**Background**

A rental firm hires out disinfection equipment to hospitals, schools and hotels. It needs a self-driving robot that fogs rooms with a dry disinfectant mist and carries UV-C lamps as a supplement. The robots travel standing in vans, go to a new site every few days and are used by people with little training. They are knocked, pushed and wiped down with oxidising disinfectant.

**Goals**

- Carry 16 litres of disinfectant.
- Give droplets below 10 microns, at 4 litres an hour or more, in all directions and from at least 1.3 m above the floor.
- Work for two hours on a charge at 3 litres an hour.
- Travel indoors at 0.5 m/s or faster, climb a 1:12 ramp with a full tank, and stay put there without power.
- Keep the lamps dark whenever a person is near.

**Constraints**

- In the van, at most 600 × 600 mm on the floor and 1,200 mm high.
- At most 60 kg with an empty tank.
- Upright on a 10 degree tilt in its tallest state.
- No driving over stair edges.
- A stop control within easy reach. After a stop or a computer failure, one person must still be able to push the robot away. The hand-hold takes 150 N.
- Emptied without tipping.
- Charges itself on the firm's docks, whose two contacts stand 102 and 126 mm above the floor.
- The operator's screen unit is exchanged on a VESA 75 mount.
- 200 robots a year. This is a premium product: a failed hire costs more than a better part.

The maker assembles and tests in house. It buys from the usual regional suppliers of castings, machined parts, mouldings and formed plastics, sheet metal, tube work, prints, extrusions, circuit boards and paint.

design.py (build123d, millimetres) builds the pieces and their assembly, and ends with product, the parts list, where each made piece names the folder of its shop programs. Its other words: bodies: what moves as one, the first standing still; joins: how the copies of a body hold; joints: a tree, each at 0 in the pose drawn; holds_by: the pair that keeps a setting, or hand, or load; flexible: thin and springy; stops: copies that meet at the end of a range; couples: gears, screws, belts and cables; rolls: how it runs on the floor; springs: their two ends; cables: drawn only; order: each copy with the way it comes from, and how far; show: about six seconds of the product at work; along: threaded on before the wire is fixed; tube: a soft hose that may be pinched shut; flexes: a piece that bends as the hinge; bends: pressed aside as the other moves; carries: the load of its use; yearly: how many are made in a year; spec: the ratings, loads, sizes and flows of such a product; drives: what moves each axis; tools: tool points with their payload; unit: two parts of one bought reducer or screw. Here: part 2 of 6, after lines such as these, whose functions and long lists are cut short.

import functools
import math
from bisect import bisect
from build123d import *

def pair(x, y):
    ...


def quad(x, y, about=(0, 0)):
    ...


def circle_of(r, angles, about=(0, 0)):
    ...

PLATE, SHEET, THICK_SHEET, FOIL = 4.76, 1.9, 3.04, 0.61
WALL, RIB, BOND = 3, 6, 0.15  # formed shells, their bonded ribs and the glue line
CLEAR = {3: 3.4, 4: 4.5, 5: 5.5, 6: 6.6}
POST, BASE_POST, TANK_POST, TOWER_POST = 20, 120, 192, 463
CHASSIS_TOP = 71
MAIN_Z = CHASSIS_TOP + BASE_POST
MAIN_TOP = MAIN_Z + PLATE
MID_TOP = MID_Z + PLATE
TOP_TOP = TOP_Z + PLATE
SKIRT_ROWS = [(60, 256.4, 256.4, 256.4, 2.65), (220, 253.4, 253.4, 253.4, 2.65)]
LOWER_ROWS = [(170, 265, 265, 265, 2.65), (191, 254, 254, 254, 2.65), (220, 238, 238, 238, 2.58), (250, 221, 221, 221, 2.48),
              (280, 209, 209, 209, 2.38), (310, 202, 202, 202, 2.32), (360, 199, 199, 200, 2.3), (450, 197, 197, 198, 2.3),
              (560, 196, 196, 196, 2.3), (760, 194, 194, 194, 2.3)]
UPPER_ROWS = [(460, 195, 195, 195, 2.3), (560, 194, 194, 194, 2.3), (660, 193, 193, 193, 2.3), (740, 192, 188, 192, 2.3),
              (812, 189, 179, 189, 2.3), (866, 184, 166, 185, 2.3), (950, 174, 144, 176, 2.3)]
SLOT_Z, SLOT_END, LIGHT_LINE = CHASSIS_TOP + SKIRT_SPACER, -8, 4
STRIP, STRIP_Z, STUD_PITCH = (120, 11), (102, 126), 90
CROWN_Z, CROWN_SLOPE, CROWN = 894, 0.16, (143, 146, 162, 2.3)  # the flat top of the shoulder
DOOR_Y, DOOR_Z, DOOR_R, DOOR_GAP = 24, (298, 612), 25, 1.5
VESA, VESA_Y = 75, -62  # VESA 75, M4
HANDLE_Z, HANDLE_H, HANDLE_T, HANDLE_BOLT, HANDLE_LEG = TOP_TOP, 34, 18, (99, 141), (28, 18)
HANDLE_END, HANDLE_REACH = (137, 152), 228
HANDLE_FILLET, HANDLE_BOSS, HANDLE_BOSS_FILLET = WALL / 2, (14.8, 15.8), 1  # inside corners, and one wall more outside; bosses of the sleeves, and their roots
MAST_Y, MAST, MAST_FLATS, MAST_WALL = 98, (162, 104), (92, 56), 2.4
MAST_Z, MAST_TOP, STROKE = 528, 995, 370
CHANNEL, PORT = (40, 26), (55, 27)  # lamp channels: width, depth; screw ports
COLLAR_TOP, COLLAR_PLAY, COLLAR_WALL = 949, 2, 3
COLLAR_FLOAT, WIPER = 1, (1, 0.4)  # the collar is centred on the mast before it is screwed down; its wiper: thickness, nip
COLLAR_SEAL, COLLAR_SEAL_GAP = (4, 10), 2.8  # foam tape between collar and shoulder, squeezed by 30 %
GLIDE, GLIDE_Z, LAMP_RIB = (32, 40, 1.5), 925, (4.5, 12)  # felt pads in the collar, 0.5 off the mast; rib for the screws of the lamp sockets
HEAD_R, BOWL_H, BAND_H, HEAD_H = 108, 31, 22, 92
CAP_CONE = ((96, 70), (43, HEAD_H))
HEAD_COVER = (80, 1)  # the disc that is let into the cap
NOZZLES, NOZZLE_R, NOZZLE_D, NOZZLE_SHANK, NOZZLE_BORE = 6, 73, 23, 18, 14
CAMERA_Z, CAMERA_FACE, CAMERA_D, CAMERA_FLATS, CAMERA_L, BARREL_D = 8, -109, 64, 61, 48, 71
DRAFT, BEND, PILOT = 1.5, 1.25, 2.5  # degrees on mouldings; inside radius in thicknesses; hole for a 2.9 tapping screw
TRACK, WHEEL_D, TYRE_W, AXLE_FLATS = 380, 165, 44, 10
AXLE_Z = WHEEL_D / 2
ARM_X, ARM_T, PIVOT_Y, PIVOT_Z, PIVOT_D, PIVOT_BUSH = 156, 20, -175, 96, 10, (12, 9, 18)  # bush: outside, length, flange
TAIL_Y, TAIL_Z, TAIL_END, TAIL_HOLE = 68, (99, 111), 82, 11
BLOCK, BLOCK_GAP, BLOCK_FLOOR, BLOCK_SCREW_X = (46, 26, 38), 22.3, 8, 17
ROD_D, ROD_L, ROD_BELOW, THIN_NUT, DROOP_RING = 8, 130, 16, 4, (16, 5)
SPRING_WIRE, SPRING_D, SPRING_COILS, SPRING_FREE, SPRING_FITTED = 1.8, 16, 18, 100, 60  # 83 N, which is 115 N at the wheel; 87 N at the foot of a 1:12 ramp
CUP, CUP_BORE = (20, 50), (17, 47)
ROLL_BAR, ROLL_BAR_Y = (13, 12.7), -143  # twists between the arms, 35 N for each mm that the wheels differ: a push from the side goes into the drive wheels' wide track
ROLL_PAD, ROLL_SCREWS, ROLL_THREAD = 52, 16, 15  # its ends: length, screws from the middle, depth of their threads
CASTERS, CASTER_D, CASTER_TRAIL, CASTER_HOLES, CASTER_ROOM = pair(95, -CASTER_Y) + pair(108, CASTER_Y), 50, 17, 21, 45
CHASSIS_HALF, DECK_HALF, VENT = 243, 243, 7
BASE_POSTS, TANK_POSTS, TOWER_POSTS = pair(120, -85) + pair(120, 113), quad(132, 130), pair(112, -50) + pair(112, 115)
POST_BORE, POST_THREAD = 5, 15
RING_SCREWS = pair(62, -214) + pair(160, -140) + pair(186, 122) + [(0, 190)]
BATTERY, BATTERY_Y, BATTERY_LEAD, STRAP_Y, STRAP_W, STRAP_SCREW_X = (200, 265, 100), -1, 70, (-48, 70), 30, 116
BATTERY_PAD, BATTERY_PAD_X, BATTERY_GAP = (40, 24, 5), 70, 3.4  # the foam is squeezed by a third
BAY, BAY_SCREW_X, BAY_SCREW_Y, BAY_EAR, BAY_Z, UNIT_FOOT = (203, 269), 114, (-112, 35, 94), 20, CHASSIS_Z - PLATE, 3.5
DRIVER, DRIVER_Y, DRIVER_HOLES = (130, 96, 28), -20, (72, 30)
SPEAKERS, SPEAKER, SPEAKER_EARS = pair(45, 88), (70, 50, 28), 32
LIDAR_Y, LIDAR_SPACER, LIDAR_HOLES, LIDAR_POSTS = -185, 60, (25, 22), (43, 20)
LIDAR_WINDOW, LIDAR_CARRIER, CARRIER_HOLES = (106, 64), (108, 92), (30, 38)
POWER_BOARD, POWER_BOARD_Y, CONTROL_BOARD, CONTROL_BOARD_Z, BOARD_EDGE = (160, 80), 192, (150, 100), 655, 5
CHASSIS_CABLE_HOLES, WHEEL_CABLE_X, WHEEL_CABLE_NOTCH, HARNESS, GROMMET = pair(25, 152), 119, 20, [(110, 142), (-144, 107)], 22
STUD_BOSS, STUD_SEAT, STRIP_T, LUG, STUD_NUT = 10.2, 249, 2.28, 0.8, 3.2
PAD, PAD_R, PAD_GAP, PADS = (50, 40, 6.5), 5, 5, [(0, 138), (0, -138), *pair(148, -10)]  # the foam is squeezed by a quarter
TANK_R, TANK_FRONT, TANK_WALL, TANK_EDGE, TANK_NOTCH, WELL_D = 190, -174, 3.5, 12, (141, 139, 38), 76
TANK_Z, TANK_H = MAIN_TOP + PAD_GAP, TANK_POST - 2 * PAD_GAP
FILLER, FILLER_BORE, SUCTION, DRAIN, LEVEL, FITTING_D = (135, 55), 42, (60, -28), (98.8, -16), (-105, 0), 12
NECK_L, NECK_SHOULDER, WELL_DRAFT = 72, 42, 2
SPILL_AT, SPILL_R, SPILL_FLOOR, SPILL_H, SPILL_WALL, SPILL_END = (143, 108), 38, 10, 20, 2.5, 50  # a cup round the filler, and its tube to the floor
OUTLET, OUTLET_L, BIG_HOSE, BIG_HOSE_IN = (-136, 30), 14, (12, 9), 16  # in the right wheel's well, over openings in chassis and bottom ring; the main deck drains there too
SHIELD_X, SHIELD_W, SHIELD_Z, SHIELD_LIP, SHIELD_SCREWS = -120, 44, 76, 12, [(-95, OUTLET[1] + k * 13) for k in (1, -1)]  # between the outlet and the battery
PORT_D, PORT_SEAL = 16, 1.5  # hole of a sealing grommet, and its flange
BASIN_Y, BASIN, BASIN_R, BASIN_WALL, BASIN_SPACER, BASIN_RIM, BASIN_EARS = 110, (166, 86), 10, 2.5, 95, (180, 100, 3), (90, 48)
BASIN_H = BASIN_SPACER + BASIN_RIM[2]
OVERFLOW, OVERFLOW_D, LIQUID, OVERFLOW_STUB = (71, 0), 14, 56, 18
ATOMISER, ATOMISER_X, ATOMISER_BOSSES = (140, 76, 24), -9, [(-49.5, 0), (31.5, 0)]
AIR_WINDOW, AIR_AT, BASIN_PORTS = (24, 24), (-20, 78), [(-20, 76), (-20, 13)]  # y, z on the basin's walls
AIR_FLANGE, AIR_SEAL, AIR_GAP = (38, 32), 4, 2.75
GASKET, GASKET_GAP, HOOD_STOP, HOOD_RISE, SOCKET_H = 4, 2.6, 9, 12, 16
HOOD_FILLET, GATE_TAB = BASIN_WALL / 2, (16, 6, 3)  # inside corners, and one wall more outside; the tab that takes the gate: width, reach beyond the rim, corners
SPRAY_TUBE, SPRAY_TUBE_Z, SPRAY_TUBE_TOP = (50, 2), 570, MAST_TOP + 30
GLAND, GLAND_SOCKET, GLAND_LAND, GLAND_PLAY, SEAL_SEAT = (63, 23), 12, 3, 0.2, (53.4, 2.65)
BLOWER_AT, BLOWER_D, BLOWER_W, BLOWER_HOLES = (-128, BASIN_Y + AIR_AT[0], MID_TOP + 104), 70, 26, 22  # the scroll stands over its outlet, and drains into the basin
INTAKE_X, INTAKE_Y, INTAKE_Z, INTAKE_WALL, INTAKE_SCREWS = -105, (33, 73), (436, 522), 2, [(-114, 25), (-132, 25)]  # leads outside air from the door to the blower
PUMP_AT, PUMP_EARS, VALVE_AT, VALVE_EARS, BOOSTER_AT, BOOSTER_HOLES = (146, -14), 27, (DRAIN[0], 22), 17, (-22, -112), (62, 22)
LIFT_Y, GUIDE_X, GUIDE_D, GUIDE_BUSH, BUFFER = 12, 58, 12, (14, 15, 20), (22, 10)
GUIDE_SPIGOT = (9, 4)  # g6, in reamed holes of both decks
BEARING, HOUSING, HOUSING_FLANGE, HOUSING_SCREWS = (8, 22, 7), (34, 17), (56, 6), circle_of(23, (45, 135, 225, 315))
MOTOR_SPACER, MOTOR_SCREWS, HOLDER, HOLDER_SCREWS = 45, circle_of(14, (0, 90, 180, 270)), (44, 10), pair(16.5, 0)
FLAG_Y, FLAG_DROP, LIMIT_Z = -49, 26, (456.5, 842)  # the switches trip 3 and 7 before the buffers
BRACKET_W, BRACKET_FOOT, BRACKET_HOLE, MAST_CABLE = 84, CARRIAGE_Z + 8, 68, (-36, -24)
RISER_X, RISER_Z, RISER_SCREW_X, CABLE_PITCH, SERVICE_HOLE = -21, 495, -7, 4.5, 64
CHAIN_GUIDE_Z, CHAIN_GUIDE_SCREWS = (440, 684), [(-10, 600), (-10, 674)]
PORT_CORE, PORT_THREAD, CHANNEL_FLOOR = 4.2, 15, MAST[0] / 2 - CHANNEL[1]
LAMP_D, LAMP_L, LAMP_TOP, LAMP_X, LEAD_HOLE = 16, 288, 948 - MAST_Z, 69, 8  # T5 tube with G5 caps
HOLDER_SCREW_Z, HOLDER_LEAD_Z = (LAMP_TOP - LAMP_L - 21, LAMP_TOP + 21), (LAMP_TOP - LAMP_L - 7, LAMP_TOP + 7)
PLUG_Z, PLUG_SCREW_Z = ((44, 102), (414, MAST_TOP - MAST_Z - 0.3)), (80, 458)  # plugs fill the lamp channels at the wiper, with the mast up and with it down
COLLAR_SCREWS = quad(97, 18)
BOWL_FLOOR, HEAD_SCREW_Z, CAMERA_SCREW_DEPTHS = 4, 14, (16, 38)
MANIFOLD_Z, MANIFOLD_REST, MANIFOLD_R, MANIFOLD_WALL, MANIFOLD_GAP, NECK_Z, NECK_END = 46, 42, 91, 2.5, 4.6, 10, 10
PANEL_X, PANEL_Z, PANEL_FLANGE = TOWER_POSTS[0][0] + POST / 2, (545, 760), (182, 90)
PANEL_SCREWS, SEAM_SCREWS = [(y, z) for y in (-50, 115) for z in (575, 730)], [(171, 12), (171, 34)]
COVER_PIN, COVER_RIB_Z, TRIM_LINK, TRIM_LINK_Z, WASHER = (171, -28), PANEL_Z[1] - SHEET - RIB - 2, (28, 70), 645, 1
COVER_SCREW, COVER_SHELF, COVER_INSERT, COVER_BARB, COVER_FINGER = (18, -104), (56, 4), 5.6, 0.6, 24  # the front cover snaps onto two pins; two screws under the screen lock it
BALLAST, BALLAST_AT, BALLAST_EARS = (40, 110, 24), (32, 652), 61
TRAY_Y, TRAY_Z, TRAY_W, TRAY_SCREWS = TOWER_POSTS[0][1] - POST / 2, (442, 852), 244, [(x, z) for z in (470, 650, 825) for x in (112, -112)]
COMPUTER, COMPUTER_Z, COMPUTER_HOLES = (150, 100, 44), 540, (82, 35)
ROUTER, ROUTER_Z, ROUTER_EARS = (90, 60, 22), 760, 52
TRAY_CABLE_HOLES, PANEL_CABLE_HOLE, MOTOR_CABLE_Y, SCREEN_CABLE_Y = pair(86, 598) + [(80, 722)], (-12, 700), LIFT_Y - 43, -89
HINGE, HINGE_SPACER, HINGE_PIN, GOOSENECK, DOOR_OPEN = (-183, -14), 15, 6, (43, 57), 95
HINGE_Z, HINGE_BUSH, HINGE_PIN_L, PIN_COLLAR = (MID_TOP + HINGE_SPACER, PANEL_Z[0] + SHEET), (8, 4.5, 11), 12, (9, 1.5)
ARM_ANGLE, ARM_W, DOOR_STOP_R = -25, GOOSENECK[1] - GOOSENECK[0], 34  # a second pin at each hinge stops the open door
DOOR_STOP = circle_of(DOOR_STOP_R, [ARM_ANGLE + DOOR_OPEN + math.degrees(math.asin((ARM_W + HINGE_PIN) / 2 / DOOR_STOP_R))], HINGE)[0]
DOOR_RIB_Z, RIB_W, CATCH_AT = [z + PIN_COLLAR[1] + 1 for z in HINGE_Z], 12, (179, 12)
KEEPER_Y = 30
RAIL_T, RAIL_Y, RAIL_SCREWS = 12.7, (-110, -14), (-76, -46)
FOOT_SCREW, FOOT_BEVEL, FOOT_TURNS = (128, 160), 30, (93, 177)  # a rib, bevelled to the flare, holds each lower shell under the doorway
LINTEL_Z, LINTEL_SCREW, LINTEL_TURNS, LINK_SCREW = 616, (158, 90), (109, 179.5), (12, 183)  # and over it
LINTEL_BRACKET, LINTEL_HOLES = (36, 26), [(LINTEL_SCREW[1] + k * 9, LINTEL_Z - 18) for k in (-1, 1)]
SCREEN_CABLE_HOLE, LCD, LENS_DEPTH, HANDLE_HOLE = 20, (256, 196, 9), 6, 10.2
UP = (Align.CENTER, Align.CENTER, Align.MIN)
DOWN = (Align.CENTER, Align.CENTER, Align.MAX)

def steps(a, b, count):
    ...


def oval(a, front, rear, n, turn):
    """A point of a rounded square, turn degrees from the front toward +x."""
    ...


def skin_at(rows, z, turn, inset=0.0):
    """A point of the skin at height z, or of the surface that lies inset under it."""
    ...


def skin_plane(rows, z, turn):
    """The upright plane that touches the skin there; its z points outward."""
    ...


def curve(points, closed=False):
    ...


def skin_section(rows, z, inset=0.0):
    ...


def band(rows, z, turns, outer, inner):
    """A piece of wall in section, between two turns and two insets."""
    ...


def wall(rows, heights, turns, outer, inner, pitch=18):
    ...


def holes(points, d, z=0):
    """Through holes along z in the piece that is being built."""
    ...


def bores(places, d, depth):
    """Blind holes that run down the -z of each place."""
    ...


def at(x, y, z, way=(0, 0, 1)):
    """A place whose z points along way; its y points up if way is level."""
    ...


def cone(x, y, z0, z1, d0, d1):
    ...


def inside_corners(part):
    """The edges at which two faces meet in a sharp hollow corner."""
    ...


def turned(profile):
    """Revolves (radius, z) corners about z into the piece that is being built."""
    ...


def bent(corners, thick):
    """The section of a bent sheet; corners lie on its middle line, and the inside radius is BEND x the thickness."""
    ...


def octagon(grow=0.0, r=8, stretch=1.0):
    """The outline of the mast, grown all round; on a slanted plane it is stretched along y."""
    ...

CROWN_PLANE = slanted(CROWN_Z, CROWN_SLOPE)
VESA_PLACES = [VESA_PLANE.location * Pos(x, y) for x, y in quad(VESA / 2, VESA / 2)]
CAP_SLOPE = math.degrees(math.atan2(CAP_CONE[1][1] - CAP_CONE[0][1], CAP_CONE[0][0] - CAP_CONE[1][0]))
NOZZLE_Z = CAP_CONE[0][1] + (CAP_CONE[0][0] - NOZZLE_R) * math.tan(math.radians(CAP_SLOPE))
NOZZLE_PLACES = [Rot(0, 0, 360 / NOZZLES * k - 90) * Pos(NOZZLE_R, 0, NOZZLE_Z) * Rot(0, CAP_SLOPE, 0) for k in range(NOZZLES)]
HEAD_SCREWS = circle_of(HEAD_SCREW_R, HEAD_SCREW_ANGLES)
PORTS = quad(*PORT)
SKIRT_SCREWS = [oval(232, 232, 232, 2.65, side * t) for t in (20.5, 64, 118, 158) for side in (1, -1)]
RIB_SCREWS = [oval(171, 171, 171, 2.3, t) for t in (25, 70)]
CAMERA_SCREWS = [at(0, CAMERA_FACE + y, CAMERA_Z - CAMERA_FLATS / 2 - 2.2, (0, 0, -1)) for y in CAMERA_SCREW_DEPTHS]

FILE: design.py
def handle_body(inset, start):
    """The handle as a drafted solid, or the room inside it: a bow with round ends, on two legs."""
    (x, y), (bx, by) = HANDLE_END, HANDLE_BOLT
    r = (x * x + (HANDLE_REACH - y) ** 2) / (2 * (HANDLE_REACH - y))
    centre, end, lean = Pos(0, HANDLE_REACH - r), math.degrees(math.asin(x / r)), math.tan(math.radians(DRAFT))
    foot, top = (HANDLE_T / 2 - inset - lean * z for z in (start, HANDLE_H - inset))
    with BuildSketch(mode=Mode.PRIVATE) as half:
        Polygon((0, start), (foot, start), (top, HANDLE_H - inset), (0, HANDLE_H - inset), align=None)
        fillet(half.vertices().group_by(Axis.Y)[-1].sort_by(Axis.X)[-1], 6 - inset)
    with BuildSketch(mode=Mode.PRIVATE) as whole:
        add(half.sketch)
        mirror(about=Plane.YZ)
    side, section = Plane.XZ * half.face(), Plane.XZ * whole.face()
    with BuildPart() as body:
        add(centre * Rot(0, 0, 90 - end) * Solid.revolve(Pos(r, 0) * section, 2 * end, Axis.Z))
        for turn, back in ((90 - end, 180), (90 + end, 0)):
            add(centre * Rot(0, 0, turn) * Pos(r, 0) * Rot(0, 0, back) * Solid.revolve(side, 180, Axis.Z))
        for way in (1, -1):
            with BuildPart() as leg:
                with BuildSketch(Plane.XY.offset(start)):
                    with Locations((way * bx, by + 26)):
                        RectangleRounded(HANDLE_LEG[0] - 2 * inset, 80 - 2 * inset, 8 - inset)
                extrude(amount=HANDLE_LEG[1] - inset - start, taper=DRAFT)
                fillet(leg.faces().sort_by(Axis.Z)[-1].edges(), HANDLE_FILLET + WALL - inset)
                add(centre * Pos(0, 0, -5) * Solid.make_cylinder(r, 50), mode=Mode.INTERSECT)
        fillet(inside_corners(body.part), HANDLE_FILLET + inset)  # where the legs meet the bow
    return body.part


def make_handle():
    with BuildPart() as handle:
        add(handle_body(0, 0))
        add(handle_body(WALL, -1), mode=Mode.SUBTRACT)
        for x, y in pair(*HANDLE_BOLT):
            add(cone(x, y, 0, HANDLE_LEG[1] - 1, *HANDLE_BOSS))
        fillet(inside_corners(handle.part), HANDLE_BOSS_FILLET)
        for x, y in pair(*HANDLE_BOLT):  # seats of the steel sleeves
            add(cone(x, y, -1, HANDLE_LEG[1] + 1, HANDLE_HOLE + 0.4, HANDLE_HOLE - 0.1), mode=Mode.SUBTRACT)
    return handle.part


def under_crown(depth):
    """The plane that lies depth under the shoulder's flat top, seen from the collar's foot."""
    return Plane(Pos(0, -MAST_Y, -TOP_TOP) * CROWN_PLANE.offset(-depth).location)


def make_collar_seal():
    with BuildPart() as seal:
        with BuildSketch():
            add(octagon(COLLAR_PLAY + COLLAR_WALL + COLLAR_SEAL[0]))
            add(octagon(COLLAR_PLAY + COLLAR_WALL), mode=Mode.SUBTRACT)
        extrude(amount=COLLAR_TOP - TOP_TOP)
        split(bisect_by=under_crown(0), keep=Keep.BOTTOM)
        split(bisect_by=under_crown(COLLAR_SEAL[1]))
    return seal.part


def make_mast_wiper():
    with BuildPart() as wiper:
        with BuildSketch():
            add(octagon(COLLAR_PLAY + COLLAR_WALL))
            add(octagon(-WIPER[1]), mode=Mode.SUBTRACT)
        extrude(amount=WIPER[0])
    return wiper.part


def make_collar():
    with BuildPart() as collar:
        with BuildSketch():  # foot, and the fins that carry the shoulder
            with Locations(*pair(COLLAR_SCREWS[0][0] - 3, 0)):
                RectangleRounded(22, 56, 4)
        extrude(amount=5)
        with BuildSketch():
            with Locations(*pair(MAST[0] / 2 + 16, -4)):
                Rectangle(26, 4)
        extrude(amount=80)
        split(bisect_by=under_crown(WALL + BOND), keep=Keep.BOTTOM)
        with BuildPart(mode=Mode.SUBTRACT):  # the seal passes the fins
            extrude(octagon(COLLAR_PLAY + COLLAR_WALL + COLLAR_SEAL[0] + 1), amount=COLLAR_TOP - TOP_TOP)
            split(bisect_by=under_crown(COLLAR_SEAL[1]))
        extrude(octagon(COLLAR_PLAY + COLLAR_WALL), amount=COLLAR_TOP - TOP_TOP)
        extrude(octagon(COLLAR_PLAY), amount=COLLAR_TOP - TOP_TOP, mode=Mode.SUBTRACT)
        chamfer(collar.faces().sort_by(Axis.Z)[0].inner_wires()[0].edges(), 1)
        holes(COLLAR_SCREWS, 5 + 2 * COLLAR_FLOAT)
    return collar.part


def channel_places(heights):
    """Places on the floors of both lamp channels."""
    return [at(side * CHANNEL_FLOOR, 0, z, (side, 0, 0)) for side in (1, -1) for z in heights]


def make_mast_column():
    with BuildPart() as column:
        extrude(mast_section(), amount=MAST_TOP - MAST_Z)
        for z, way in ((0, -1), (MAST_TOP - MAST_Z, 1)):
            bores([at(x, y, z, (0, 0, way)) for x, y in PORTS], 5, PORT_THREAD)
        bores(channel_places(HOLDER_SCREW_Z + PLUG_SCREW_Z), 3, LAMP_RIB[0] + 1)
        bores(channel_places(HOLDER_LEAD_Z), LEAD_HOLE, LAMP_RIB[0] + 1)
    return column.part


def mast_section():
    (w, _), (gap, deep) = MAST, CHANNEL
    with BuildSketch() as section:
        add(octagon())
        with Locations(*pair(w / 2, 0)):
            RectangleRounded(2 * deep, gap, 3, mode=Mode.SUBTRACT)
        with BuildSketch(mode=Mode.SUBTRACT):
            add(octagon(-MAST_WALL))
            with Locations(*pair(w / 2, 0)):
                RectangleRounded(2 * (deep + MAST_WALL), gap + 2 * MAST_WALL, 3 + MAST_WALL, mode=Mode.SUBTRACT)
            with Locations(*[(x, y - math.copysign(3, y)) for x, y in PORTS]):
                SlotOverall(15.4, 9.4, rotation=90, mode=Mode.SUBTRACT)
        with Locations(*pair(CHANNEL_FLOOR - LAMP_RIB[0] / 2, 0)):
            RectangleRounded(*LAMP_RIB, 1)
        with Locations(*PORTS):
            Circle(PORT_CORE / 2, mode=Mode.SUBTRACT)
    return section.sketch


def camera_axis(y=CAMERA_FACE):
    return Plane((0, y, CAMERA_Z), x_dir=(1, 0, 0), z_dir=(0, -1, 0))


def make_head_bowl():
    with BuildPart() as bowl:
        with BuildSketch(Plane.XZ):
            with BuildLine():
                lip = HEAD_R - WALL - 0.25  # locates the band
                Polyline((lip - 2, BOWL_H - 4), (lip - 2, BOWL_H + 3), (lip, BOWL_H + 3), (lip, BOWL_H), (HEAD_R, BOWL_H), (HEAD_R, BOWL_H - 4))
                ThreePointArc((HEAD_R, BOWL_H - 4), (101.5, 9.5), (86, 0))
                Polyline((86, 0), (0, 0), (0, BOWL_FLOOR), (85, BOWL_FLOOR))
                ThreePointArc((85, BOWL_FLOOR), (98, 12), (lip - 2, BOWL_H - 4))
            make_face()
        revolve()
        with BuildSketch(Plane.XY.offset(10)):
            with Locations(*HEAD_SCREWS):
                Circle(5.4)
        extrude(amount=BOWL_H - 10)
        with BuildSketch(Plane.XY.offset(BOWL_FLOOR)):  # ribs that carry the manifold
            with PolarLocations(MANIFOLD_REST, 3, 90):
                Rectangle(8, 3)
        extrude(amount=MANIFOLD_Z - BOWL_FLOOR)
        with BuildSketch(camera_axis()):
            Circle(BARREL_D / 2)
        extrude(amount=CAMERA_FACE + MAST[1] / 2 + 0.5)
        fillet(bowl.faces().sort_by(Axis.Y)[0].outer_wire().edges(), 1.5)
        with BuildSketch(camera_axis()):
            Circle(CAMERA_D / 2 + 0.2)
            Rectangle(CAMERA_D + 2, CAMERA_FLATS + 0.4, mode=Mode.INTERSECT)
        extrude(amount=-CAMERA_L - 1, mode=Mode.SUBTRACT)
        bores([camera_axis(CAMERA_FACE + CAMERA_L).location * Pos(0, 12)], 16, 12)
        bores(CAMERA_SCREWS, CLEAR[3], 4)
        bores([p * Pos(0, 0, 4) for p in CAMERA_SCREWS], 6.4, 4)
        bores([at(x, y, HEAD_SCREW_Z) for x, y in HEAD_SCREWS], 6.4, HEAD_SCREW_Z)
        holes(HEAD_SCREWS, CLEAR[3])
        holes(PORTS, CLEAR[5])
        holes([(0, 0)], SPRAY_TUBE[0] + 1)
        holes([MAST_CABLE], 12)
    return bowl.part


def make_head_band():
    with BuildPart() as ring:
        turned([(HEAD_R - WALL, BOWL_H), (HEAD_R, BOWL_H), (HEAD_R, BOWL_H + BAND_H), (HEAD_R - WALL, BOWL_H + BAND_H)])
        with BuildSketch(camera_axis(CAMERA_FACE - 2)):
            Circle(BARREL_D / 2 + 0.3)
        extrude(amount=-20, mode=Mode.SUBTRACT)
    return ring.part


def make_head_cap():
    z, ((r0, z0), (r1, z1)) = BOWL_H + BAND_H, CAP_CONE
    drop = WALL / math.cos(math.radians(CAP_SLOPE))
    with BuildPart() as cap:
        with BuildSketch(Plane.XZ) as profile:
            Polygon((0, z1), (r1, z1), (r0, z0), (HEAD_R, z + 5), (HEAD_R, z), (HEAD_R - WALL - 0.25, z), (HEAD_R - WALL - 0.25, z - 3),
                    (HEAD_R - WALL - 2, z - 3), (HEAD_R - WALL - 2, z + 5), (r0 - 2, z0 + 2 * math.tan(math.radians(CAP_SLOPE)) - drop),
                    (r1, z1 - drop), (0, z1 - drop), align=None)
            fillet([v for v in profile.vertices() if (round(v.X), round(v.Y)) in ((r0, z0), (HEAD_R, z + 5))], 8)
        revolve()
        with BuildSketch(Plane.XY.offset(BOWL_H + 0.2)):  # screw bosses
            with Locations(*HEAD_SCREWS):
                Circle(4.2)
        extrude(amount=z0 - 7 - BOWL_H)
        bores([at(x, y, BOWL_H + 0.2, (0, 0, -1)) for x, y in HEAD_SCREWS], PILOT, 14)
        for place in NOZZLE_PLACES:  # flat seats
            with Locations(place * Pos(0, 0, 0.3)):
                Cylinder(NOZZLE_D / 2 + 0.5, 2, align=DOWN)
        bores([p * Pos(0, 0, 0.3) for p in NOZZLE_PLACES], NOZZLE_SHANK + 1.4, 6)
        bores([at(0, 0, HEAD_H)], HEAD_COVER[0] + 0.6, HEAD_COVER[1])
    return cap.part


def make_head_cover():
    with BuildPart() as cover:
        Cylinder(HEAD_COVER[0] / 2, HEAD_COVER[1], align=UP)
    return cover.part


def nozzle_profile():
    r, s, b, seat = NOZZLE_D / 2, NOZZLE_SHANK / 2 + 0.04, NOZZLE_BORE / 2, 0.3
    return [(b, -11), (s - 0.6, -11), (s + 0.3, -9), (s + 0.3, -8.6), (s, -7.8), (s, seat), (r, seat), (r, 3), (r - 1.5, 4.5), (b, 4.5)]


def make_nozzle():
    with BuildPart() as nozzle:
        turned(nozzle_profile())
    return nozzle.part


def manifold_body(inset):
    """The manifold as a solid, or the room inside it; its roof follows the cap."""
    slope = math.tan(math.radians(CAP_SLOPE))
    roof = lambda r: NOZZLE_Z + (NOZZLE_R - r) * slope - (MANIFOLD_GAP + inset) * math.hypot(1, slope)
    neck, rim, floor = SPRAY_TUBE[0] / 2 - SPRAY_TUBE[1] - 0.1 - inset, MANIFOLD_R - inset, MANIFOLD_Z + inset
    top = HEAD_H - MANIFOLD_GAP - inset
    with BuildPart() as body:
        with BuildSketch(Plane.XZ) as profile:
            Polygon((0, NECK_Z - NECK_END + inset), (neck, NECK_Z - NECK_END + inset), (neck, floor), (rim, floor), (rim, roof(rim)),
                    (NOZZLE_R - (top - roof(NOZZLE_R)) / slope, top), (0, top), align=None)
            fillet([v for v in profile.vertices() if abs(v.X - rim) < 0.01 or v.X > 1 and v.Y < NECK_Z], 8 - inset)
            fillet([v for v in profile.vertices() if abs(v.X - neck) < 0.01 and v.Y > NECK_Z], 6 + inset)
        revolve()
    return body.part


def make_manifold():
    with BuildPart() as manifold:
        add(manifold_body(0))
        add(manifold_body(MANIFOLD_WALL), mode=Mode.SUBTRACT)
        split(bisect_by=Plane.XY.offset(NECK_Z))
        bores([p * Pos(0, 0, -MANIFOLD_GAP + 1) for p in NOZZLE_PLACES], NOZZLE_SHANK, 7)
    return manifold.part


# ================================================================ frame and running gear
def deck_outline(half, n):
    return Face(Wire([curve([oval(half, half, half, n, t) for t in steps(0, 360, 60)[:-1]], True)]))


def tapped_holes(table):
    """Tapped through holes: {thread: points}."""
    for thread, points in table.items():
        holes(points, thread)


CASTER_SCREWS = [p for c in CASTERS for p in quad(CASTER_HOLES, CASTER_HOLES, c)]
BLOCK_SCREWS = [(side * ARM_X + k * BLOCK_SCREW_X, PIVOT_Y) for side in (1, -1) for k in (1, -1)]
STRAP_SCREWS = [p for y in STRAP_Y for p in pair(STRAP_SCREW_X, y)]
DRIVER_SCREWS = quad(*DRIVER_HOLES, (0, DRIVER_Y))
SPEAKER_SCREWS = [(x, y + k * SPEAKER_EARS) for x, y in SPEAKERS for k in (1, -1)]
LIDAR_SPACERS = quad(*LIDAR_POSTS, (0, LIDAR_Y))
POWER_HOLES, CONTROL_HOLES = (quad(w / 2 - BOARD_EDGE, h / 2 - BOARD_EDGE) for w, h in (POWER_BOARD, CONTROL_BOARD))
POWER_SPACERS = [(x, y + POWER_BOARD_Y) for x, y in POWER_HOLES]
BAY_SCREWS = [p for y in BAY_SCREW_Y for p in pair(BAY_SCREW_X, y)]
CARRIER_SCREWS, CARRIER_TAPS = quad(*CARRIER_HOLES, (0, LIDAR_Y)), {4: quad(*LIDAR_POSTS)}
CHASSIS_TAPS = {5: CASTER_SCREWS + STRAP_SCREWS + BAY_SCREWS + CARRIER_SCREWS, 4: RING_SCREWS + SKIRT_SCREWS, 3: POWER_SPACERS}
BAY_TAPS = {4: DRIVER_SCREWS + SPEAKER_SCREWS}


def make_chassis_plate():
    with BuildPart() as plate:
        with BuildSketch():
            add(deck_outline(CHASSIS_HALF, 2.65))
            with Locations(*pair(TRACK / 2, 0)):
                RectangleRounded(TYRE_W + 8, WHEEL_D + 9, 6, mode=Mode.SUBTRACT)
            with Locations(*pair(ARM_X - 3, 0)):
                RectangleRounded(46, 100, 6, mode=Mode.SUBTRACT)
            with Locations(*pair(WHEEL_CABLE_X + WHEEL_CABLE_NOTCH / 2, 0)):  # the motors' leads swing in these notches
                SlotOverall(2 * WHEEL_CABLE_NOTCH, WHEEL_CABLE_NOTCH, mode=Mode.SUBTRACT)
            with Locations((0, LIDAR_Y)):  # the lidar comes out downward, and a hand reaches the sonars
                RectangleRounded(*LIDAR_WINDOW, 6, mode=Mode.SUBTRACT)
            RectangleRounded(*BAY, 2, mode=Mode.SUBTRACT)  # locates the battery, which goes in from below
        extrude(amount=PLATE)
        holes(BASE_POSTS + BLOCK_SCREWS, CLEAR[6])
        holes(pair(ARM_X, TAIL_Y), ROD_D + 0.5)
        holes(CHASSIS_CABLE_HOLES, GROMMET)
        holes([SPILL_AT], PORT_D)
        tapped_holes(CHASSIS_TAPS)
    return plate.part


def make_battery_tray():
    with BuildPart() as tray:
        with BuildSketch():
            RectangleRounded(*BAY, 8)
            with Locations(*[(0, y) for y in BAY_SCREW_Y]):
                RectangleRounded(2 * BAY_SCREW_X + BAY_EAR, BAY_EAR, 5)
        extrude(amount=PLATE)
        holes(BAY_SCREWS, CLEAR[5] + 0.5)
        tapped_holes(BAY_TAPS)
    return tray.part


AXLE = (-PIVOT_Y, AXLE_Z - PIVOT_Z)
TAIL = (TAIL_Y - PIVOT_Y, TAIL_Z[0] - PIVOT_Z, TAIL_Z[1] - PIVOT_Z)
ARM_TAPS = [at(ROLL_BAR_Y - PIVOT_Y + k * ROLL_SCREWS, TAIL[2], 0, (0, 1, 0)) for k in (1, -1)]


def arm_outline():
    """The swing arm about its pivot: x runs to the rear, y up."""
    (ax, ay), (_, low, high), end = AXLE, TAIL, TAIL_END - PIVOT_Y
    with BuildSketch() as outline:
        Polygon((-13, -13), (ax - 45, -13), (ax - 15, ay - 18), (ax + 15, ay - 18), (ax + 42, low), (end, low), (end, high), (-13, high), align=None)
        fillet([v for v in outline.vertices() if v.X < end], 12)
        fillet([v for v in outline.vertices() if v.X == end], 3)
    return outline.sketch


def axle_slot():
    """Open downward, so that a wheel drops out once its nut is slack."""
    return Pos(AXLE[0], AXLE[1] + 6.02 - 16) * RectangleRounded(AXLE_FLATS + 0.15, 32, 3.2, mode=Mode.PRIVATE)


def make_swing_arm():
    slot = axle_slot()
    with BuildPart() as arm:
        extrude(arm_outline(), amount=ARM_T / 2, both=True)
        extrude(slot, amount=ARM_T, both=True, mode=Mode.SUBTRACT)
        holes([(0, 0)], PIVOT_BUSH[0])
        bores([at(TAIL[0], TAIL[2], 0, (0, 1, 0))], TAIL_HOLE, 20)
        bores(ARM_TAPS, 6, ROLL_THREAD)
    return arm.part


def make_anti_roll_bar():
    with BuildPart() as bar:
        with BuildSketch() as outline:
            Rectangle(2 * ARM_X, ROLL_BAR[0])
            with Locations(*pair(ARM_X, 0)):
                RectangleRounded(ARM_T, ROLL_PAD, 4)
            fillet([v for v in outline.vertices() if abs(v.Y) < ROLL_BAR[0]], 10)
        extrude(amount=ROLL_BAR[1])
        holes(quad(ARM_X, ROLL_SCREWS), CLEAR[6])
    return bar.part


def make_pivot_block():
    w, d, h = BLOCK
    with BuildPart() as block:
        Box(w, d, h, align=UP)
        with Locations((0, 0, BLOCK_FLOOR)):
            Box(BLOCK_GAP, d, h, align=UP, mode=Mode.SUBTRACT)
        bores([at(w / 2, 0, PIVOT_Z - CHASSIS_TOP, (1, 0, 0))], PIVOT_D, w)
        bores([at(x, y, 0, (0, 0, -1)) for x, y in pair(BLOCK_SCREW_X, 0)], 6, 13)
    return block.part


def pin_profile():
    r, groove = PIVOT_D / 2 - 0.02, -BLOCK[0] - 0.2
    return [(0, groove - 4), (r - 0.6, groove - 4), (r, groove - 3.4), (r, groove - 1.1), (4, groove - 1.1), (4, groove), (r, groove), (r, 0), (7, 0), (7, 2.5), (6.5, 3), (0, 3)]


def make_pivot_pin():
    with BuildPart() as pin:
        turned(pin_profile())
    return pin.part


def make_spring_cup():
    (d, h), (bore, deep) = CUP, CUP_BORE
    with BuildPart() as cup:
        turned([(bore / 2, -deep), (d / 2, -deep), (d / 2, h - deep), (4.25, h - deep), (4.25, 0), (bore / 2, 0)])
    return cup.part


def ring_of(outside, bore, high):
    with BuildPart() as ring:
        turned([(bore / 2, 0), (outside / 2, 0), (outside / 2, high), (bore / 2, high)])
    return ring.part


def make_suspension_spring():
    return ring_of(SPRING_D, SPRING_D - 2 * SPRING_WIRE, SPRING_FITTED)


def make_droop_stop():
    return ring_of(DROOP_RING[0], ROD_D - 0.3, DROOP_RING[1])


def post_section():
    """20 x 20 profile with four 6 mm slots."""
    h = POST / 2
    with BuildSketch() as section:
        RectangleRounded(POST, POST, 1.5)
        with PolarLocations(0, 4):
            Polygon((h + 1, -3.1), (h + 1, 3.1), (h - 1.8, 3.1), (h - 1.8, 5.5), (h - 3.4, 5.5), (h - 5.8, 3.1),
                    (h - 5.8, -3.1), (h - 3.4, -5.5), (h - 1.8, -5.5), (h - 1.8, -3.1), align=None, mode=Mode.SUBTRACT)
        Circle(POST_BORE / 2, mode=Mode.SUBTRACT)
    return section.sketch


def post_of(length):
    with BuildPart() as post:
        extrude(post_section(), amount=length)
        bores([at(0, 0, length), at(0, 0, 0, (0, 0, -1))], 6, POST_THREAD)
    return post.part


def make_base_post():
    return post_of(BASE_POST)


def make_tank_post():
    return post_of(TANK_POST)


def make_tower_post():
    return post_of(TOWER_POST)


def make_battery_pad():
    with BuildPart() as pad:
        with BuildSketch():
            RectangleRounded(*BATTERY_PAD[:2], 3)
        extrude(amount=BATTERY_PAD[2])
    return pad.part


STRAP_LINE = [(side * x, z) for side in (-1, 1) for x, z in [(STRAP_SCREW_X + 9, SHEET / 2), (BATTERY[0] / 2 + 2, SHEET / 2),
              (BATTERY[0] / 2 + 2, BATTERY[2] - PLATE + BATTERY_GAP + SHEET / 2)][::-side]]


def make_battery_strap():
    with BuildPart() as strap:
        extrude(Plane.XZ * bent(STRAP_LINE, SHEET), amount=STRAP_W / 2, both=True)
        holes(pair(STRAP_SCREW_X, 0), CLEAR[5] + 0.5)
    return strap.part


def make_lidar_plate():
    with BuildPart() as plate:
        with BuildSketch():
            RectangleRounded(2 * LIDAR_POSTS[0] + 16, 60, 6)
        extrude(amount=THICK_SHEET)
        holes(quad(*LIDAR_POSTS), CLEAR[4])
        holes(quad(*LIDAR_HOLES), CLEAR[3])
        holes([(0, 0)], 24)
    return plate.part


def make_lidar_carrier():
    with BuildPart() as carrier:
        with BuildSketch():
            RectangleRounded(*LIDAR_CARRIER, 8)
        extrude(amount=PLATE)
        holes(quad(*CARRIER_HOLES), CLEAR[5])
        tapped_holes(CARRIER_TAPS)
    return carrier.part


def make_slot_floor():
    with BuildPart() as floor:
        with BuildSketch():
            add(skin_section(SKIRT_ROWS, SLOT_Z, 0.3))
            with Locations((0, SLOT_END - 0.3 + 150)):
                Rectangle(600, 300, mode=Mode.SUBTRACT)
            with Locations((0, 0)):
                RectangleRounded(272, 274, 8, mode=Mode.SUBTRACT)
                RectangleRounded(436, 92, 8, mode=Mode.SUBTRACT)
        extrude(amount=WALL)
        holes([(0, LIDAR_Y)], 64)
        holes(SKIRT_SCREWS[:4], CLEAR[4] + 0.5)
    return floor.part


def rib_band(rows, z, turns, width, thick=RIB):
    """A flat rib that is bonded along the inside of a shell, from z up."""
    return Pos(0, 0, -z - thick) * band(rows, z + thick, turns, WALL + 0.05, WALL + width)


def make_skirt_rib():
    with BuildPart() as rib:
        extrude(rib_band(SKIRT_ROWS, SLOT_Z, (104, 256), 30), amount=RIB, dir=(0, 0, 1))
        holes(SKIRT_SCREWS[4:], CLEAR[4] + 0.5)
    return rib.part


def make_light_line():
    with BuildPart() as guide:
        extrude(Pos(0, 0, -MAIN_Z) * band(SKIRT_ROWS, MAIN_Z, (-87.8, 87.8), 0, 24), amount=LIGHT_LINE, dir=(0, 0, 1))
    return guide.part


def make_charging_strip():
    with BuildPart() as strip:
        with BuildSketch():
            RectangleRounded(*STRIP, 2)
        extrude(amount=STRIP_T)
        holes(pair(STUD_PITCH / 2, 0), 4)
    return strip.part


FOOT_AT = [(side * x, y) for side in (1, -1) for x, y in (FOOT_SCREW, FOOT_SCREW[::-1])]
MAIN_TAPS, SUNK_D = {4: FOOT_AT + SHIELD_SCREWS}, 13.8  # countersink for ISO 10642 M6: no head stands under the tank


def make_main_deck():
    with BuildPart() as deck:
        extrude(deck_outline(DECK_HALF, 2.65), amount=PLATE, dir=(0, 0, 1))
        holes(BASE_POSTS + TANK_POSTS, CLEAR[6])
        for x, y in BASE_POSTS:
            add(cone(x, y, PLATE - (SUNK_D - 6) / 2, PLATE, 6, SUNK_D), mode=Mode.SUBTRACT)
        holes(HARNESS + [OUTLET], GROMMET)
        holes([SPILL_AT], PORT_D)
        holes([(0, LIFT_Y)], SERVICE_HOLE)  # the lift motor comes out through the battery's bay
        tapped_holes(MAIN_TAPS)
    return deck.part


def make_tank_pad():
    with BuildPart() as pad:
        with BuildSketch():
            RectangleRounded(*PAD[:2], PAD_R)
        extrude(amount=PAD[2])
    return pad.part


BASIN_SPACERS = quad(*BASIN_EARS, (0, BASIN_Y))
OVERFLOW_AT = (OVERFLOW[0], BASIN_Y + OVERFLOW[1])

PUMP_SCREWS = [(PUMP_AT[0], PUMP_AT[1] + k * PUMP_EARS) for k in (1, -1)]
VALVE_SCREWS = [(VALVE_AT[0] + k * VALVE_EARS, VALVE_AT[1]) for k in (1, -1)]
BOOSTER_SCREWS = quad(*BOOSTER_HOLES, BOOSTER_AT)
BLOWER_FACE = BLOWER_AT[1] - BLOWER_W / 2
BLOWER_FOOT_SCREWS = [(BLOWER_AT[0] + k * 18, BLOWER_FACE - 16) for k in (1, -1)]
CATCH_SCREWS = [(CATCH_AT[0], CATCH_AT[1] - y) for y in (7, 17)]
SHELL_SCREWS = [(side * x, y) for side in (1, -1) for x, y in RIB_SCREWS]
MID_TAPS = {5: [HINGE, DOOR_STOP], 4: BASIN_SPACERS + PUMP_SCREWS + BOOSTER_SCREWS + BLOWER_FOOT_SCREWS + INTAKE_SCREWS + SHELL_SCREWS, 3: VALVE_SCREWS + CATCH_SCREWS}


def make_middle_deck():
    with BuildPart() as deck:
        with BuildSketch():
            add(deck_outline(191, 2.35))
            with Locations((0, TANK_FRONT - 50)):
                Rectangle(300, 100, mode=Mode.SUBTRACT)
            with Locations(FILLER):
                Circle(30, mode=Mode.SUBTRACT)
            for point, turn in ((SPILL_AT, 0), (HARNESS[0], 90), (HARNESS[1], 180)):
                with Locations(*circle_of(12, [turn], point)):
                    SlotOverall(44, 20, rotation=turn, mode=Mode.SUBTRACT)
            with Locations((DRAIN[0], DRAIN[1] - 4)):
                SlotOverall(31, 23, rotation=90, mode=Mode.SUBTRACT)
        extrude(amount=PLATE)
        holes(TANK_POSTS + TOWER_POSTS, CLEAR[6])
        holes(pair(GUIDE_X, LIFT_Y), GUIDE_SPIGOT[0])
        holes([(0, LIFT_Y)], HOUSING[0] + 0.3)
        holes([(x, y + LIFT_Y) for x, y in HOUSING_SCREWS], CLEAR[4])
        holes([SUCTION, LEVEL, OVERFLOW_AT], 25)
        holes([(0, MOTOR_CABLE_Y)], GROMMET)  # passes the motor's plug
        tapped_holes(MID_TAPS)
    return deck.part


COLLAR_AT = [(x, y + MAST_Y) for x, y in COLLAR_SCREWS]
HOLDER_AT = [(x, y + LIFT_Y) for x, y in HOLDER_SCREWS]
RAIL_AT = [p for y in RAIL_SCREWS for p in pair(VESA / 2, y)]
TOP_TAPS = {5: COLLAR_AT, 4: HOLDER_AT}
CLINCH_HOLE = {3: 4.2, 4: 5.4, 5: 6.4, 6: 8.7}


def make_top_deck():
    half = [(60, -113), (125, -66), (125, 128), (110, 152), (60, 166)]
    with BuildPart() as deck:
        with BuildSketch() as outline:
            Polygon(*half, *[(-x, y) for x, y in half[::-1]], align=None)
            fillet(outline.vertices(), 8)
            with Locations((0, MAST_Y)):
                add(octagon(COLLAR_PLAY + COLLAR_FLOAT), mode=Mode.SUBTRACT)
        extrude(amount=PLATE)
        holes(TOWER_POSTS, CLEAR[6])
        holes(pair(GUIDE_X, LIFT_Y), GUIDE_SPIGOT[0])
        holes(RAIL_AT, CLEAR[4])
        holes([(0, LIFT_Y)], 17)
        holes([(0, SCREEN_CABLE_Y)], GROMMET)
        holes(pair(*HANDLE_BOLT), CLINCH_HOLE[6])
        tapped_holes(TOP_TAPS)
    return deck.part


RAIL_PLACES = [Pos(-VESA / 2, 0, -TOP_TOP) * p * Pos(0, 0, -WALL) for p in VESA_PLACES[::2]]


def make_shoulder_rail():
    top = lambda y: CROWN_PLANE.offset(-WALL).origin.Z + CROWN_SLOPE * (y - CROWN_PLANE.offset(-WALL).origin.Y) - TOP_TOP
    with BuildPart() as rail:
        with BuildSketch(Plane.YZ):
            Polygon((RAIL_Y[0], 0), (RAIL_Y[1], 0), (RAIL_Y[1], top(RAIL_Y[1])), (RAIL_Y[0], top(RAIL_Y[0])), align=None)
        extrude(amount=RAIL_T / 2, both=True)
        bores(RAIL_PLACES, 4, 9)
        bores([at(0, y, 0, (0, 0, -1)) for y in RAIL_SCREWS], 4, 9)
    return rail.part


BALLAST_SCREWS = [(BALLAST_AT[0], BALLAST_AT[1] + k * BALLAST_EARS) for k in (1, -1)]


def panel_line(hinged):
    x, (low, high) = PANEL_X + SHEET / 2, PANEL_Z
    foot = [(-HINGE[0] + 8, low + SHEET / 2), (x, low + SHEET / 2)] if hinged else [(x, low)]
    return foot + [(x, high - SHEET / 2), (PANEL_FLANGE[0], high - SHEET / 2)]


def panel_nuts(hinged):
    """Places of the press nuts in the web and in the top flange; the hinged panel is the right one."""
    side = -1 if hinged else 1
    return ([at(side * (PANEL_X + SHEET), y, z, (side, 0, 0)) for y, z in BALLAST_SCREWS + LINTEL_HOLES], [at(side * x, y, PANEL_Z[1]) for x, y in SEAM_SCREWS])


def side_panel(hinged):
    front, rear = TOWER_POSTS[0][1] - POST / 2, TOWER_POSTS[2][1] + POST / 2
    with BuildPart() as panel:
        extrude(Plane.XZ.offset(-rear) * bent(panel_line(hinged), SHEET), amount=rear - front, dir=(0, -1, 0))
        for z, y0, y1 in [(PANEL_Z[1], -PANEL_FLANGE[1] / 2, PANEL_FLANGE[1] / 2)] + [(PANEL_Z[0], HINGE[1] - 16, DOOR_STOP[1] + 9)] * hinged:
            with BuildSketch(Plane.XY.offset(z)):  # the flanges taper to their ears
                Polygon((PANEL_X + 12, front - 1), (PANEL_X + 12, front), (PANEL_FLANGE[0] - 12, y0), (200, y0), (200, front - 1), align=None)
                Polygon((PANEL_X + 12, rear + 1), (200, rear + 1), (200, y1), (PANEL_FLANGE[0] - 12, y1), (PANEL_X + 12, rear), align=None)
            extrude(amount=5, both=True, mode=Mode.SUBTRACT)
        on_web = lambda points: [at(PANEL_X + SHEET, y, z, (1, 0, 0)) for y, z in points]
        bores(on_web(PANEL_SCREWS), CLEAR[5], 3)
        bores(on_web([PANEL_CABLE_HOLE]), GROMMET, 3)
        bores(sum(panel_nuts(False), []), CLINCH_HOLE[4], 3)
        bores([at(*COVER_PIN, PANEL_Z[1])], CLINCH_HOLE[5], 3)
        if hinged:
            bores([at(-x, y, PANEL_Z[0] + SHEET) for x, y in (HINGE, DOOR_STOP)], CLINCH_HOLE[5], 3)
            bores(on_web(CHAIN_GUIDE_SCREWS), CLEAR[4], 3)
    return panel.part


def make_left_panel():
    return side_panel(False)


def make_right_panel():
    with BuildPart() as panel:
        add(mirror(side_panel(True), Plane.YZ, mode=Mode.PRIVATE))
    return panel.part


TRAY_FACE = TRAY_Y - SHEET
TRAY_LINE = [(TRAY_Y - 16, TRAY_Z[0]), (TRAY_Y - SHEET / 2, TRAY_Z[0]), (TRAY_Y - SHEET / 2, TRAY_Z[1]), (TRAY_Y - 16, TRAY_Z[1])]
COMPUTER_SCREWS = quad(*COMPUTER_HOLES, (0, COMPUTER_Z))
ROUTER_SCREWS = pair(ROUTER_EARS, ROUTER_Z)
CONTROL_SPACERS = [(x, z + CONTROL_BOARD_Z) for x, z in CONTROL_HOLES]
LIMIT_SCREWS = [p for z in LIMIT_Z for p in pair(11, z)]


def on_tray(points, out=0.0):
    return [at(x, TRAY_FACE - out, z, (0, -1, 0)) for x, z in points]


def make_board_tray():
    with BuildPart() as tray:
        extrude(Plane.YZ * bent(TRAY_LINE, SHEET), amount=TRAY_W / 2, both=True)
        bores(on_tray(TRAY_SCREWS), CLEAR[5], 3)
        bores(on_tray(COMPUTER_SCREWS + ROUTER_SCREWS), CLINCH_HOLE[4], 3)
        bores(on_tray(CONTROL_SPACERS), CLINCH_HOLE[3], 3)
        bores(on_tray(LIMIT_SCREWS), CLEAR[3], 3)
        bores(on_tray(TRAY_CABLE_HOLES), GROMMET, 3)
    return tray.part


def make_shell_rib():
    with BuildPart() as rib:
        with BuildSketch():
            add(rib_band(LOWER_ROWS, MID_TOP, (16, 79), RIB_W))
            for x, y in RIB_SCREWS:
                with Locations((x * 1.03, y * 1.03)):
                    SlotOverall(28, 18, rotation=math.degrees(math.atan2(y, x)))
        extrude(amount=RIB)
        holes(RIB_SCREWS, CLEAR[4] + 0.5)
    return rib.part


def foot_edge(out):
    """The line that lies out beyond the foot rib's upper edge."""
    z = MAIN_TOP + RIB
    return [skin_at(LOWER_ROWS, z, t, WALL + BOND) + skin_plane(LOWER_ROWS, z, t).z_dir * out - Vector(0, 0, z) for t in steps(*FOOT_TURNS, 14)]


def make_foot_rib():
    inner = foot_edge(-RIB_W)
    with BuildPart() as rib:
        for z in (0, RIB):
            outer = foot_edge((RIB - z) * math.tan(math.radians(FOOT_BEVEL)))
            with BuildSketch(Plane.XY.offset(z)):
                add(Face(Wire([curve(outer), Edge.make_line(outer[-1], inner[-1]), curve(inner[::-1]), Edge.make_line(inner[0], outer[0])])))
        loft(ruled=True)
        with BuildSketch():
            for x, y in FOOT_AT[:2]:
                SlotCenterPoint((x * 1.115, y * 1.115), (x, y), 18)
        extrude(amount=RIB)
        holes(FOOT_AT[:2], CLEAR[4] + 0.5)
    return rib.part


def make_seam_strip():
    """Bonded into the left shell; the right one laps over it."""
    with BuildPart() as strip:
        add(wall(LOWER_ROWS, (MAIN_TOP + RIB + 8, DOOR_Z[0] - 3), (176, 184), WALL + BOND, 2 * WALL, 9))
    return strip.part


def make_lintel_rib():
    with BuildPart() as rib:
        with BuildSketch():
            add(rib_band(LOWER_ROWS, LINTEL_Z, LINTEL_TURNS, 18))
            with Locations(LINTEL_SCREW):
                Circle(10)
        extrude(amount=RIB)
        holes([LINTEL_SCREW, LINK_SCREW], CLEAR[4] + 0.5)
    return rib.part


LINK_TAPS = {4: pair(LINK_SCREW[0], 0)}


def make_lintel_link():
    with BuildPart() as link:
        with BuildSketch():
            RectangleRounded(2 * LINK_SCREW[0] + 16, 14, 3)
        extrude(amount=PLATE)
        tapped_holes(LINK_TAPS)
    return link.part


LINTEL_LINE = [(PANEL_X + 1.5 * SHEET, LINTEL_Z - LINTEL_BRACKET[1]), (PANEL_X + 1.5 * SHEET, LINTEL_Z - SHEET / 2), (LINTEL_SCREW[0] + 7, LINTEL_Z - SHEET / 2)]
LINTEL_NUT = at(LINTEL_SCREW[0], 0, LINTEL_Z)


def make_lintel_bracket():
    with BuildPart() as bracket:
        extrude(Plane.XZ * bent(LINTEL_LINE, SHEET), amount=LINTEL_BRACKET[0] / 2, both=True)
        bores([at(PANEL_X + 2 * SHEET, y - LINTEL_SCREW[1], z, (1, 0, 0)) for y, z in LINTEL_HOLES], CLEAR[4], 3)
        bores([LINTEL_NUT], CLINCH_HOLE[4], 3)
    return bracket.part


def upper_rib(z, side, screws):
    """Bonded into an upper shell, behind (1) or ahead of (-1) the seam."""
    with BuildPart() as rib:
        with BuildSketch():
            add(skin_section(UPPER_ROWS, z + RIB, WALL + 0.05))
            with Locations((screws[0][0] + 14, side * 33)):
                RectangleRounded(50, 64, 5, mode=Mode.INTERSECT)
        extrude(amount=RIB)
        holes(screws, CLEAR[4] + 0.5)
    return rib.part


def make_seam_rib():
    return upper_rib(PANEL_Z[1], 1, SEAM_SCREWS)


def make_cover_rib():
    r = HINGE_PIN / 2
    with BuildPart() as rib:
        add(upper_rib(COVER_RIB_Z, -1, [COVER_PIN]))
        with BuildSketch():  # a fork with a lead-in, whose inner prong springs over the pin
            with Locations(COVER_PIN):
                SlotCenterPoint((0, 20), (0, 0), HINGE_PIN + 0.3)
                Polygon((0, 8), (7, 30), (-7, 30), align=None)
                SlotCenterPoint((1 - r, -COVER_FINGER / 2), (1 - r, 0), 2)
                with Locations((COVER_BARB - HINGE_PIN, r - 0.2)):
                    Circle(r, mode=Mode.SUBTRACT)
        extrude(amount=RIB, mode=Mode.SUBTRACT)
    return rib.part


def make_trim_link():
    return block_of(*TRIM_LINK, WALL)


def door_rib(z):
    """Stiffens the door, and ends in a gooseneck that reaches round the edge of the shell to the hinge."""
    inner, outer = GOOSENECK
    with BuildPart() as rib:
        with BuildSketch():
            with Locations(HINGE):
                Circle(outer)
                Circle(inner, mode=Mode.SUBTRACT)
                Polygon((0, 0), *circle_of(90, (ARM_ANGLE, 45, 96)), align=None, mode=Mode.INTERSECT)
                with Locations(*circle_of((outer - ARM_W / 2) / 2, [ARM_ANGLE])):
                    SlotOverall(outer + ARM_W / 2, ARM_W, rotation=ARM_ANGLE)
                Circle(9)
            add(rib_band(LOWER_ROWS, z, (99.5, 261), ARM_W, PLATE))
            with Locations((CATCH_AT[0] + 2, KEEPER_Y + 7)):
                Rectangle(16, 14)
            with Locations((CATCH_AT[0], KEEPER_Y - 10)):
                Rectangle(60, 20, mode=Mode.SUBTRACT)
        extrude(amount=PLATE)
        holes([HINGE], HINGE_BUSH[0])
    return rib.part


def make_lower_door_rib():
    return door_rib(DOOR_RIB_Z[0])


def make_upper_door_rib():
    return door_rib(DOOR_RIB_Z[1])


# ================================================================ tank and mist unit
def tank_body(inset):
    """The tank as a solid, or the room inside it: notched for the posts, with a well for the lift motor; drafted both ways from half height."""
    half, well = TANK_H / 2 - inset, WELL_D + 2 * inset
    mouth = well + 2 * half * math.tan(math.radians(WELL_DRAFT))
    with BuildPart() as body:
        with BuildSketch(Plane.XY.offset(TANK_H / 2)) as outline:
            Circle(TANK_R - inset)
            with Locations((0, TANK_FRONT + inset - 50)):
                Rectangle(300, 100, mode=Mode.SUBTRACT)
            with Locations(*quad(*TANK_NOTCH[:2])):
                Circle(TANK_NOTCH[2] + inset, mode=Mode.SUBTRACT)
            fillet([v for v in outline.vertices() if abs(v.Y) > 1], 16 - inset)
        extrude(amount=half)
        draft(body.faces().sort_by(Axis.Z)[1:-1], Plane.XY.offset(TANK_H / 2), DRAFT)
        add(cone(0, LIFT_Y, TANK_H / 2, TANK_H - inset, well, mouth), mode=Mode.SUBTRACT)
        fillet(body.faces().sort_by(Axis.Z)[-1].edges(), TANK_EDGE - inset)
        mirror(about=Plane.XY.offset(TANK_H / 2))
    return body.part


TANK_HOLES = [(SUCTION, PORT_D), (DRAIN, PORT_D), (LEVEL, PORT_D), (OVERFLOW_AT, 20)]


def make_tank():
    with BuildPart() as tank:
        add(tank_body(0))
        add(tank_body(TANK_WALL), mode=Mode.SUBTRACT)
        for point, d in TANK_HOLES + [(FILLER, FILLER_BORE)]:
            bores([at(*point, TANK_H)], d, 8)
        bores([at(*OUTLET, 0, (0, 0, -1))], PORT_D, 8)
    return tank.part


SHIELD_LINE = [(SHIELD_SCREWS[0][0] + 8, MAIN_Z - SHEET / 2), (SHIELD_X, MAIN_Z - SHEET / 2), (SHIELD_X, SHIELD_Z + SHIELD_LIP), (SHIELD_X - SHIELD_LIP, SHIELD_Z)]


def make_drip_shield():
    with BuildPart() as shield:
        extrude(Plane.XZ * bent(SHIELD_LINE, SHEET), amount=SHIELD_W / 2, both=True)
        holes([(x, y - OUTLET[1]) for x, y in SHIELD_SCREWS], CLEAR[4])
    return shield.part


def spill_outline(inset):
    """About the filler: a bowl, drawn out to its drain."""
    x, y = (a - b for a, b in zip(SPILL_AT, FILLER))
    big, small = SPILL_R - inset, 11 - inset
    turns = [math.degrees(math.atan2(y, x) + way * math.acos((big - small) / math.hypot(x, y))) for way in (1, -1)]
    with BuildSketch() as outline:
        with BuildLine():
            (a, b), (c, d) = circle_of(big, turns), circle_of(small, turns, (x, y))
            ThreePointArc(a, (0, -big), b)
            Line(b, d)
            ThreePointArc(d, (x, y + small), c)
            Line(c, a)
        make_face()
    return outline.sketch


def make_spill_cup():
    x, y = (a - b for a, b in zip(SPILL_AT, FILLER))
    low = SPILL_FLOOR - SPILL_WALL
    with BuildPart() as cup:
        extrude(Pos(0, 0, low) * spill_outline(0), amount=SPILL_H - low, dir=(0, 0, 1))
        Cylinder(29.5, SPILL_FLOOR, align=UP)
        with Locations((x, y)):
            Cylinder(BIG_HOSE[0] / 2 + SPILL_WALL, SPILL_FLOOR, align=UP)
        extrude(Pos(0, 0, SPILL_FLOOR) * spill_outline(SPILL_WALL), amount=SPILL_H, dir=(0, 0, 1), mode=Mode.SUBTRACT)
        holes([(0, 0)], 50.4)
        with Locations((0, 0, SPILL_FLOOR / 2)):  # seat of the O-ring
            Cylinder(SEAL_SEAT[0] / 2 - 0.15, SEAL_SEAT[1], mode=Mode.SUBTRACT)
        holes([(x, y)], BIG_HOSE[1])
        bores([at(x, y, 0, (0, 0, -1))], BIG_HOSE[0] - 0.3, low)
        add(cone(x, y, 0, 1.2, BIG_HOSE[0] + 2, BIG_HOSE[0] - 0.4), mode=Mode.SUBTRACT)
    return cup.part


def basin_rim():
    with BuildSketch() as rim:
        RectangleRounded(*BASIN_RIM[:2], BASIN_R + 7)
        for x, y in quad(*BASIN_EARS):
            with Locations((x - math.copysign(3, x), y - math.copysign(3, y))):
                SlotOverall(22.5, 14, rotation=math.copysign(45, x * y))
    return rim.sketch


def basin_body(inset, top):
    lean = math.tan(math.radians(DRAFT))
    with BuildPart() as body:
        with BuildSketch(Plane.XY.offset(inset)):
            RectangleRounded(BASIN[0] - 2 * inset * (1 - lean), BASIN[1] - 2 * inset * (1 - lean), BASIN_R - inset)
        extrude(amount=top - inset, taper=-DRAFT)
        fillet(body.faces().sort_by(Axis.Z)[0].edges(), 4 - inset)
    return body.part


def basin_as_moulded():
    with BuildPart() as basin:
        add(basin_body(0, BASIN_H))
        extrude(Pos(0, 0, BASIN_SPACER) * basin_rim(), amount=BASIN_RIM[2])
        add(basin_body(BASIN_WALL, BASIN_H + 1), mode=Mode.SUBTRACT)
        add(cone(*OVERFLOW, 1, LIQUID, OVERFLOW_D + 1.4, OVERFLOW_D - 0.2))  # the overflow sets the depth over the discs
        add(cone(*OVERFLOW, -OVERFLOW_STUB, 1, OVERFLOW_D + 1.4, OVERFLOW_D + 1.9))
        add(cone(*OVERFLOW, -OVERFLOW_STUB - 1, LIQUID + 1, OVERFLOW_D - 2.4, OVERFLOW_D - 4), mode=Mode.SUBTRACT)
        for x, y in ATOMISER_BOSSES:
            add(cone(x, y, 1, 14, 6.6, 6.2))
            bores([at(x, y, 14)], PILOT - 0.2, 10)
        holes(quad(*BASIN_EARS), CLEAR[4] + 0.5)
    return basin.part


def basin_wall_x(z):
    return BASIN[0] / 2 + z * math.tan(math.radians(DRAFT))


BASIN_PORT_PLACES = [Pos(basin_wall_x(z), y, z) * Rot(0, 90 + DRAFT, 0) for y, z in BASIN_PORTS]


def air_window():
    with BuildSketch() as window:
        with Locations(AIR_AT):
            RectangleRounded(AIR_WINDOW[0] + 0.6, AIR_WINDOW[1] + 0.6, 4.3)
    return window.sketch


def make_mist_basin():
    with BuildPart() as basin:
        add(basin_as_moulded())
        extrude(Plane.YZ.offset(-78) * air_window(), amount=-12, mode=Mode.SUBTRACT)
        bores(BASIN_PORT_PLACES, PORT_D, BASIN_WALL + 0.6)
    return basin.part


def make_basin_gasket():
    with BuildPart() as gasket:
        with BuildSketch():
            add(basin_rim())
            RectangleRounded(BASIN[0] + 0.5, BASIN[1] + 0.5, BASIN_R, mode=Mode.SUBTRACT)
        extrude(amount=GASKET)
        holes(quad(*BASIN_EARS), HOOD_STOP + 0.4)
    return gasket.part


def make_blower_seal():
    with BuildPart() as seal:
        with BuildSketch():
            RectangleRounded(*AIR_FLANGE, 6)
            RectangleRounded(*AIR_WINDOW, 4, mode=Mode.SUBTRACT)
        extrude(amount=AIR_SEAL)
    return seal.part


PIPE_Y, HOOD_CABLE, HOOD_LEVEL = MAST_Y - BASIN_Y, (-70, 30), (70, 24)


def hood_body(inset, start):
    """The hood's dome as a solid, or the room under it."""
    top = HOOD_RISE + BASIN_WALL
    with BuildPart() as body:
        with BuildSketch(Plane.XY.offset(start)):
            RectangleRounded(BASIN[0] + 5 - 2 * inset, BASIN[1] + 5 - 2 * inset, BASIN_R + 2.5 - inset)
        extrude(amount=top - inset - start, taper=3)
        fillet(body.faces().sort_by(Axis.Z)[-1].edges(), HOOD_FILLET + BASIN_WALL - inset)
    return body.part
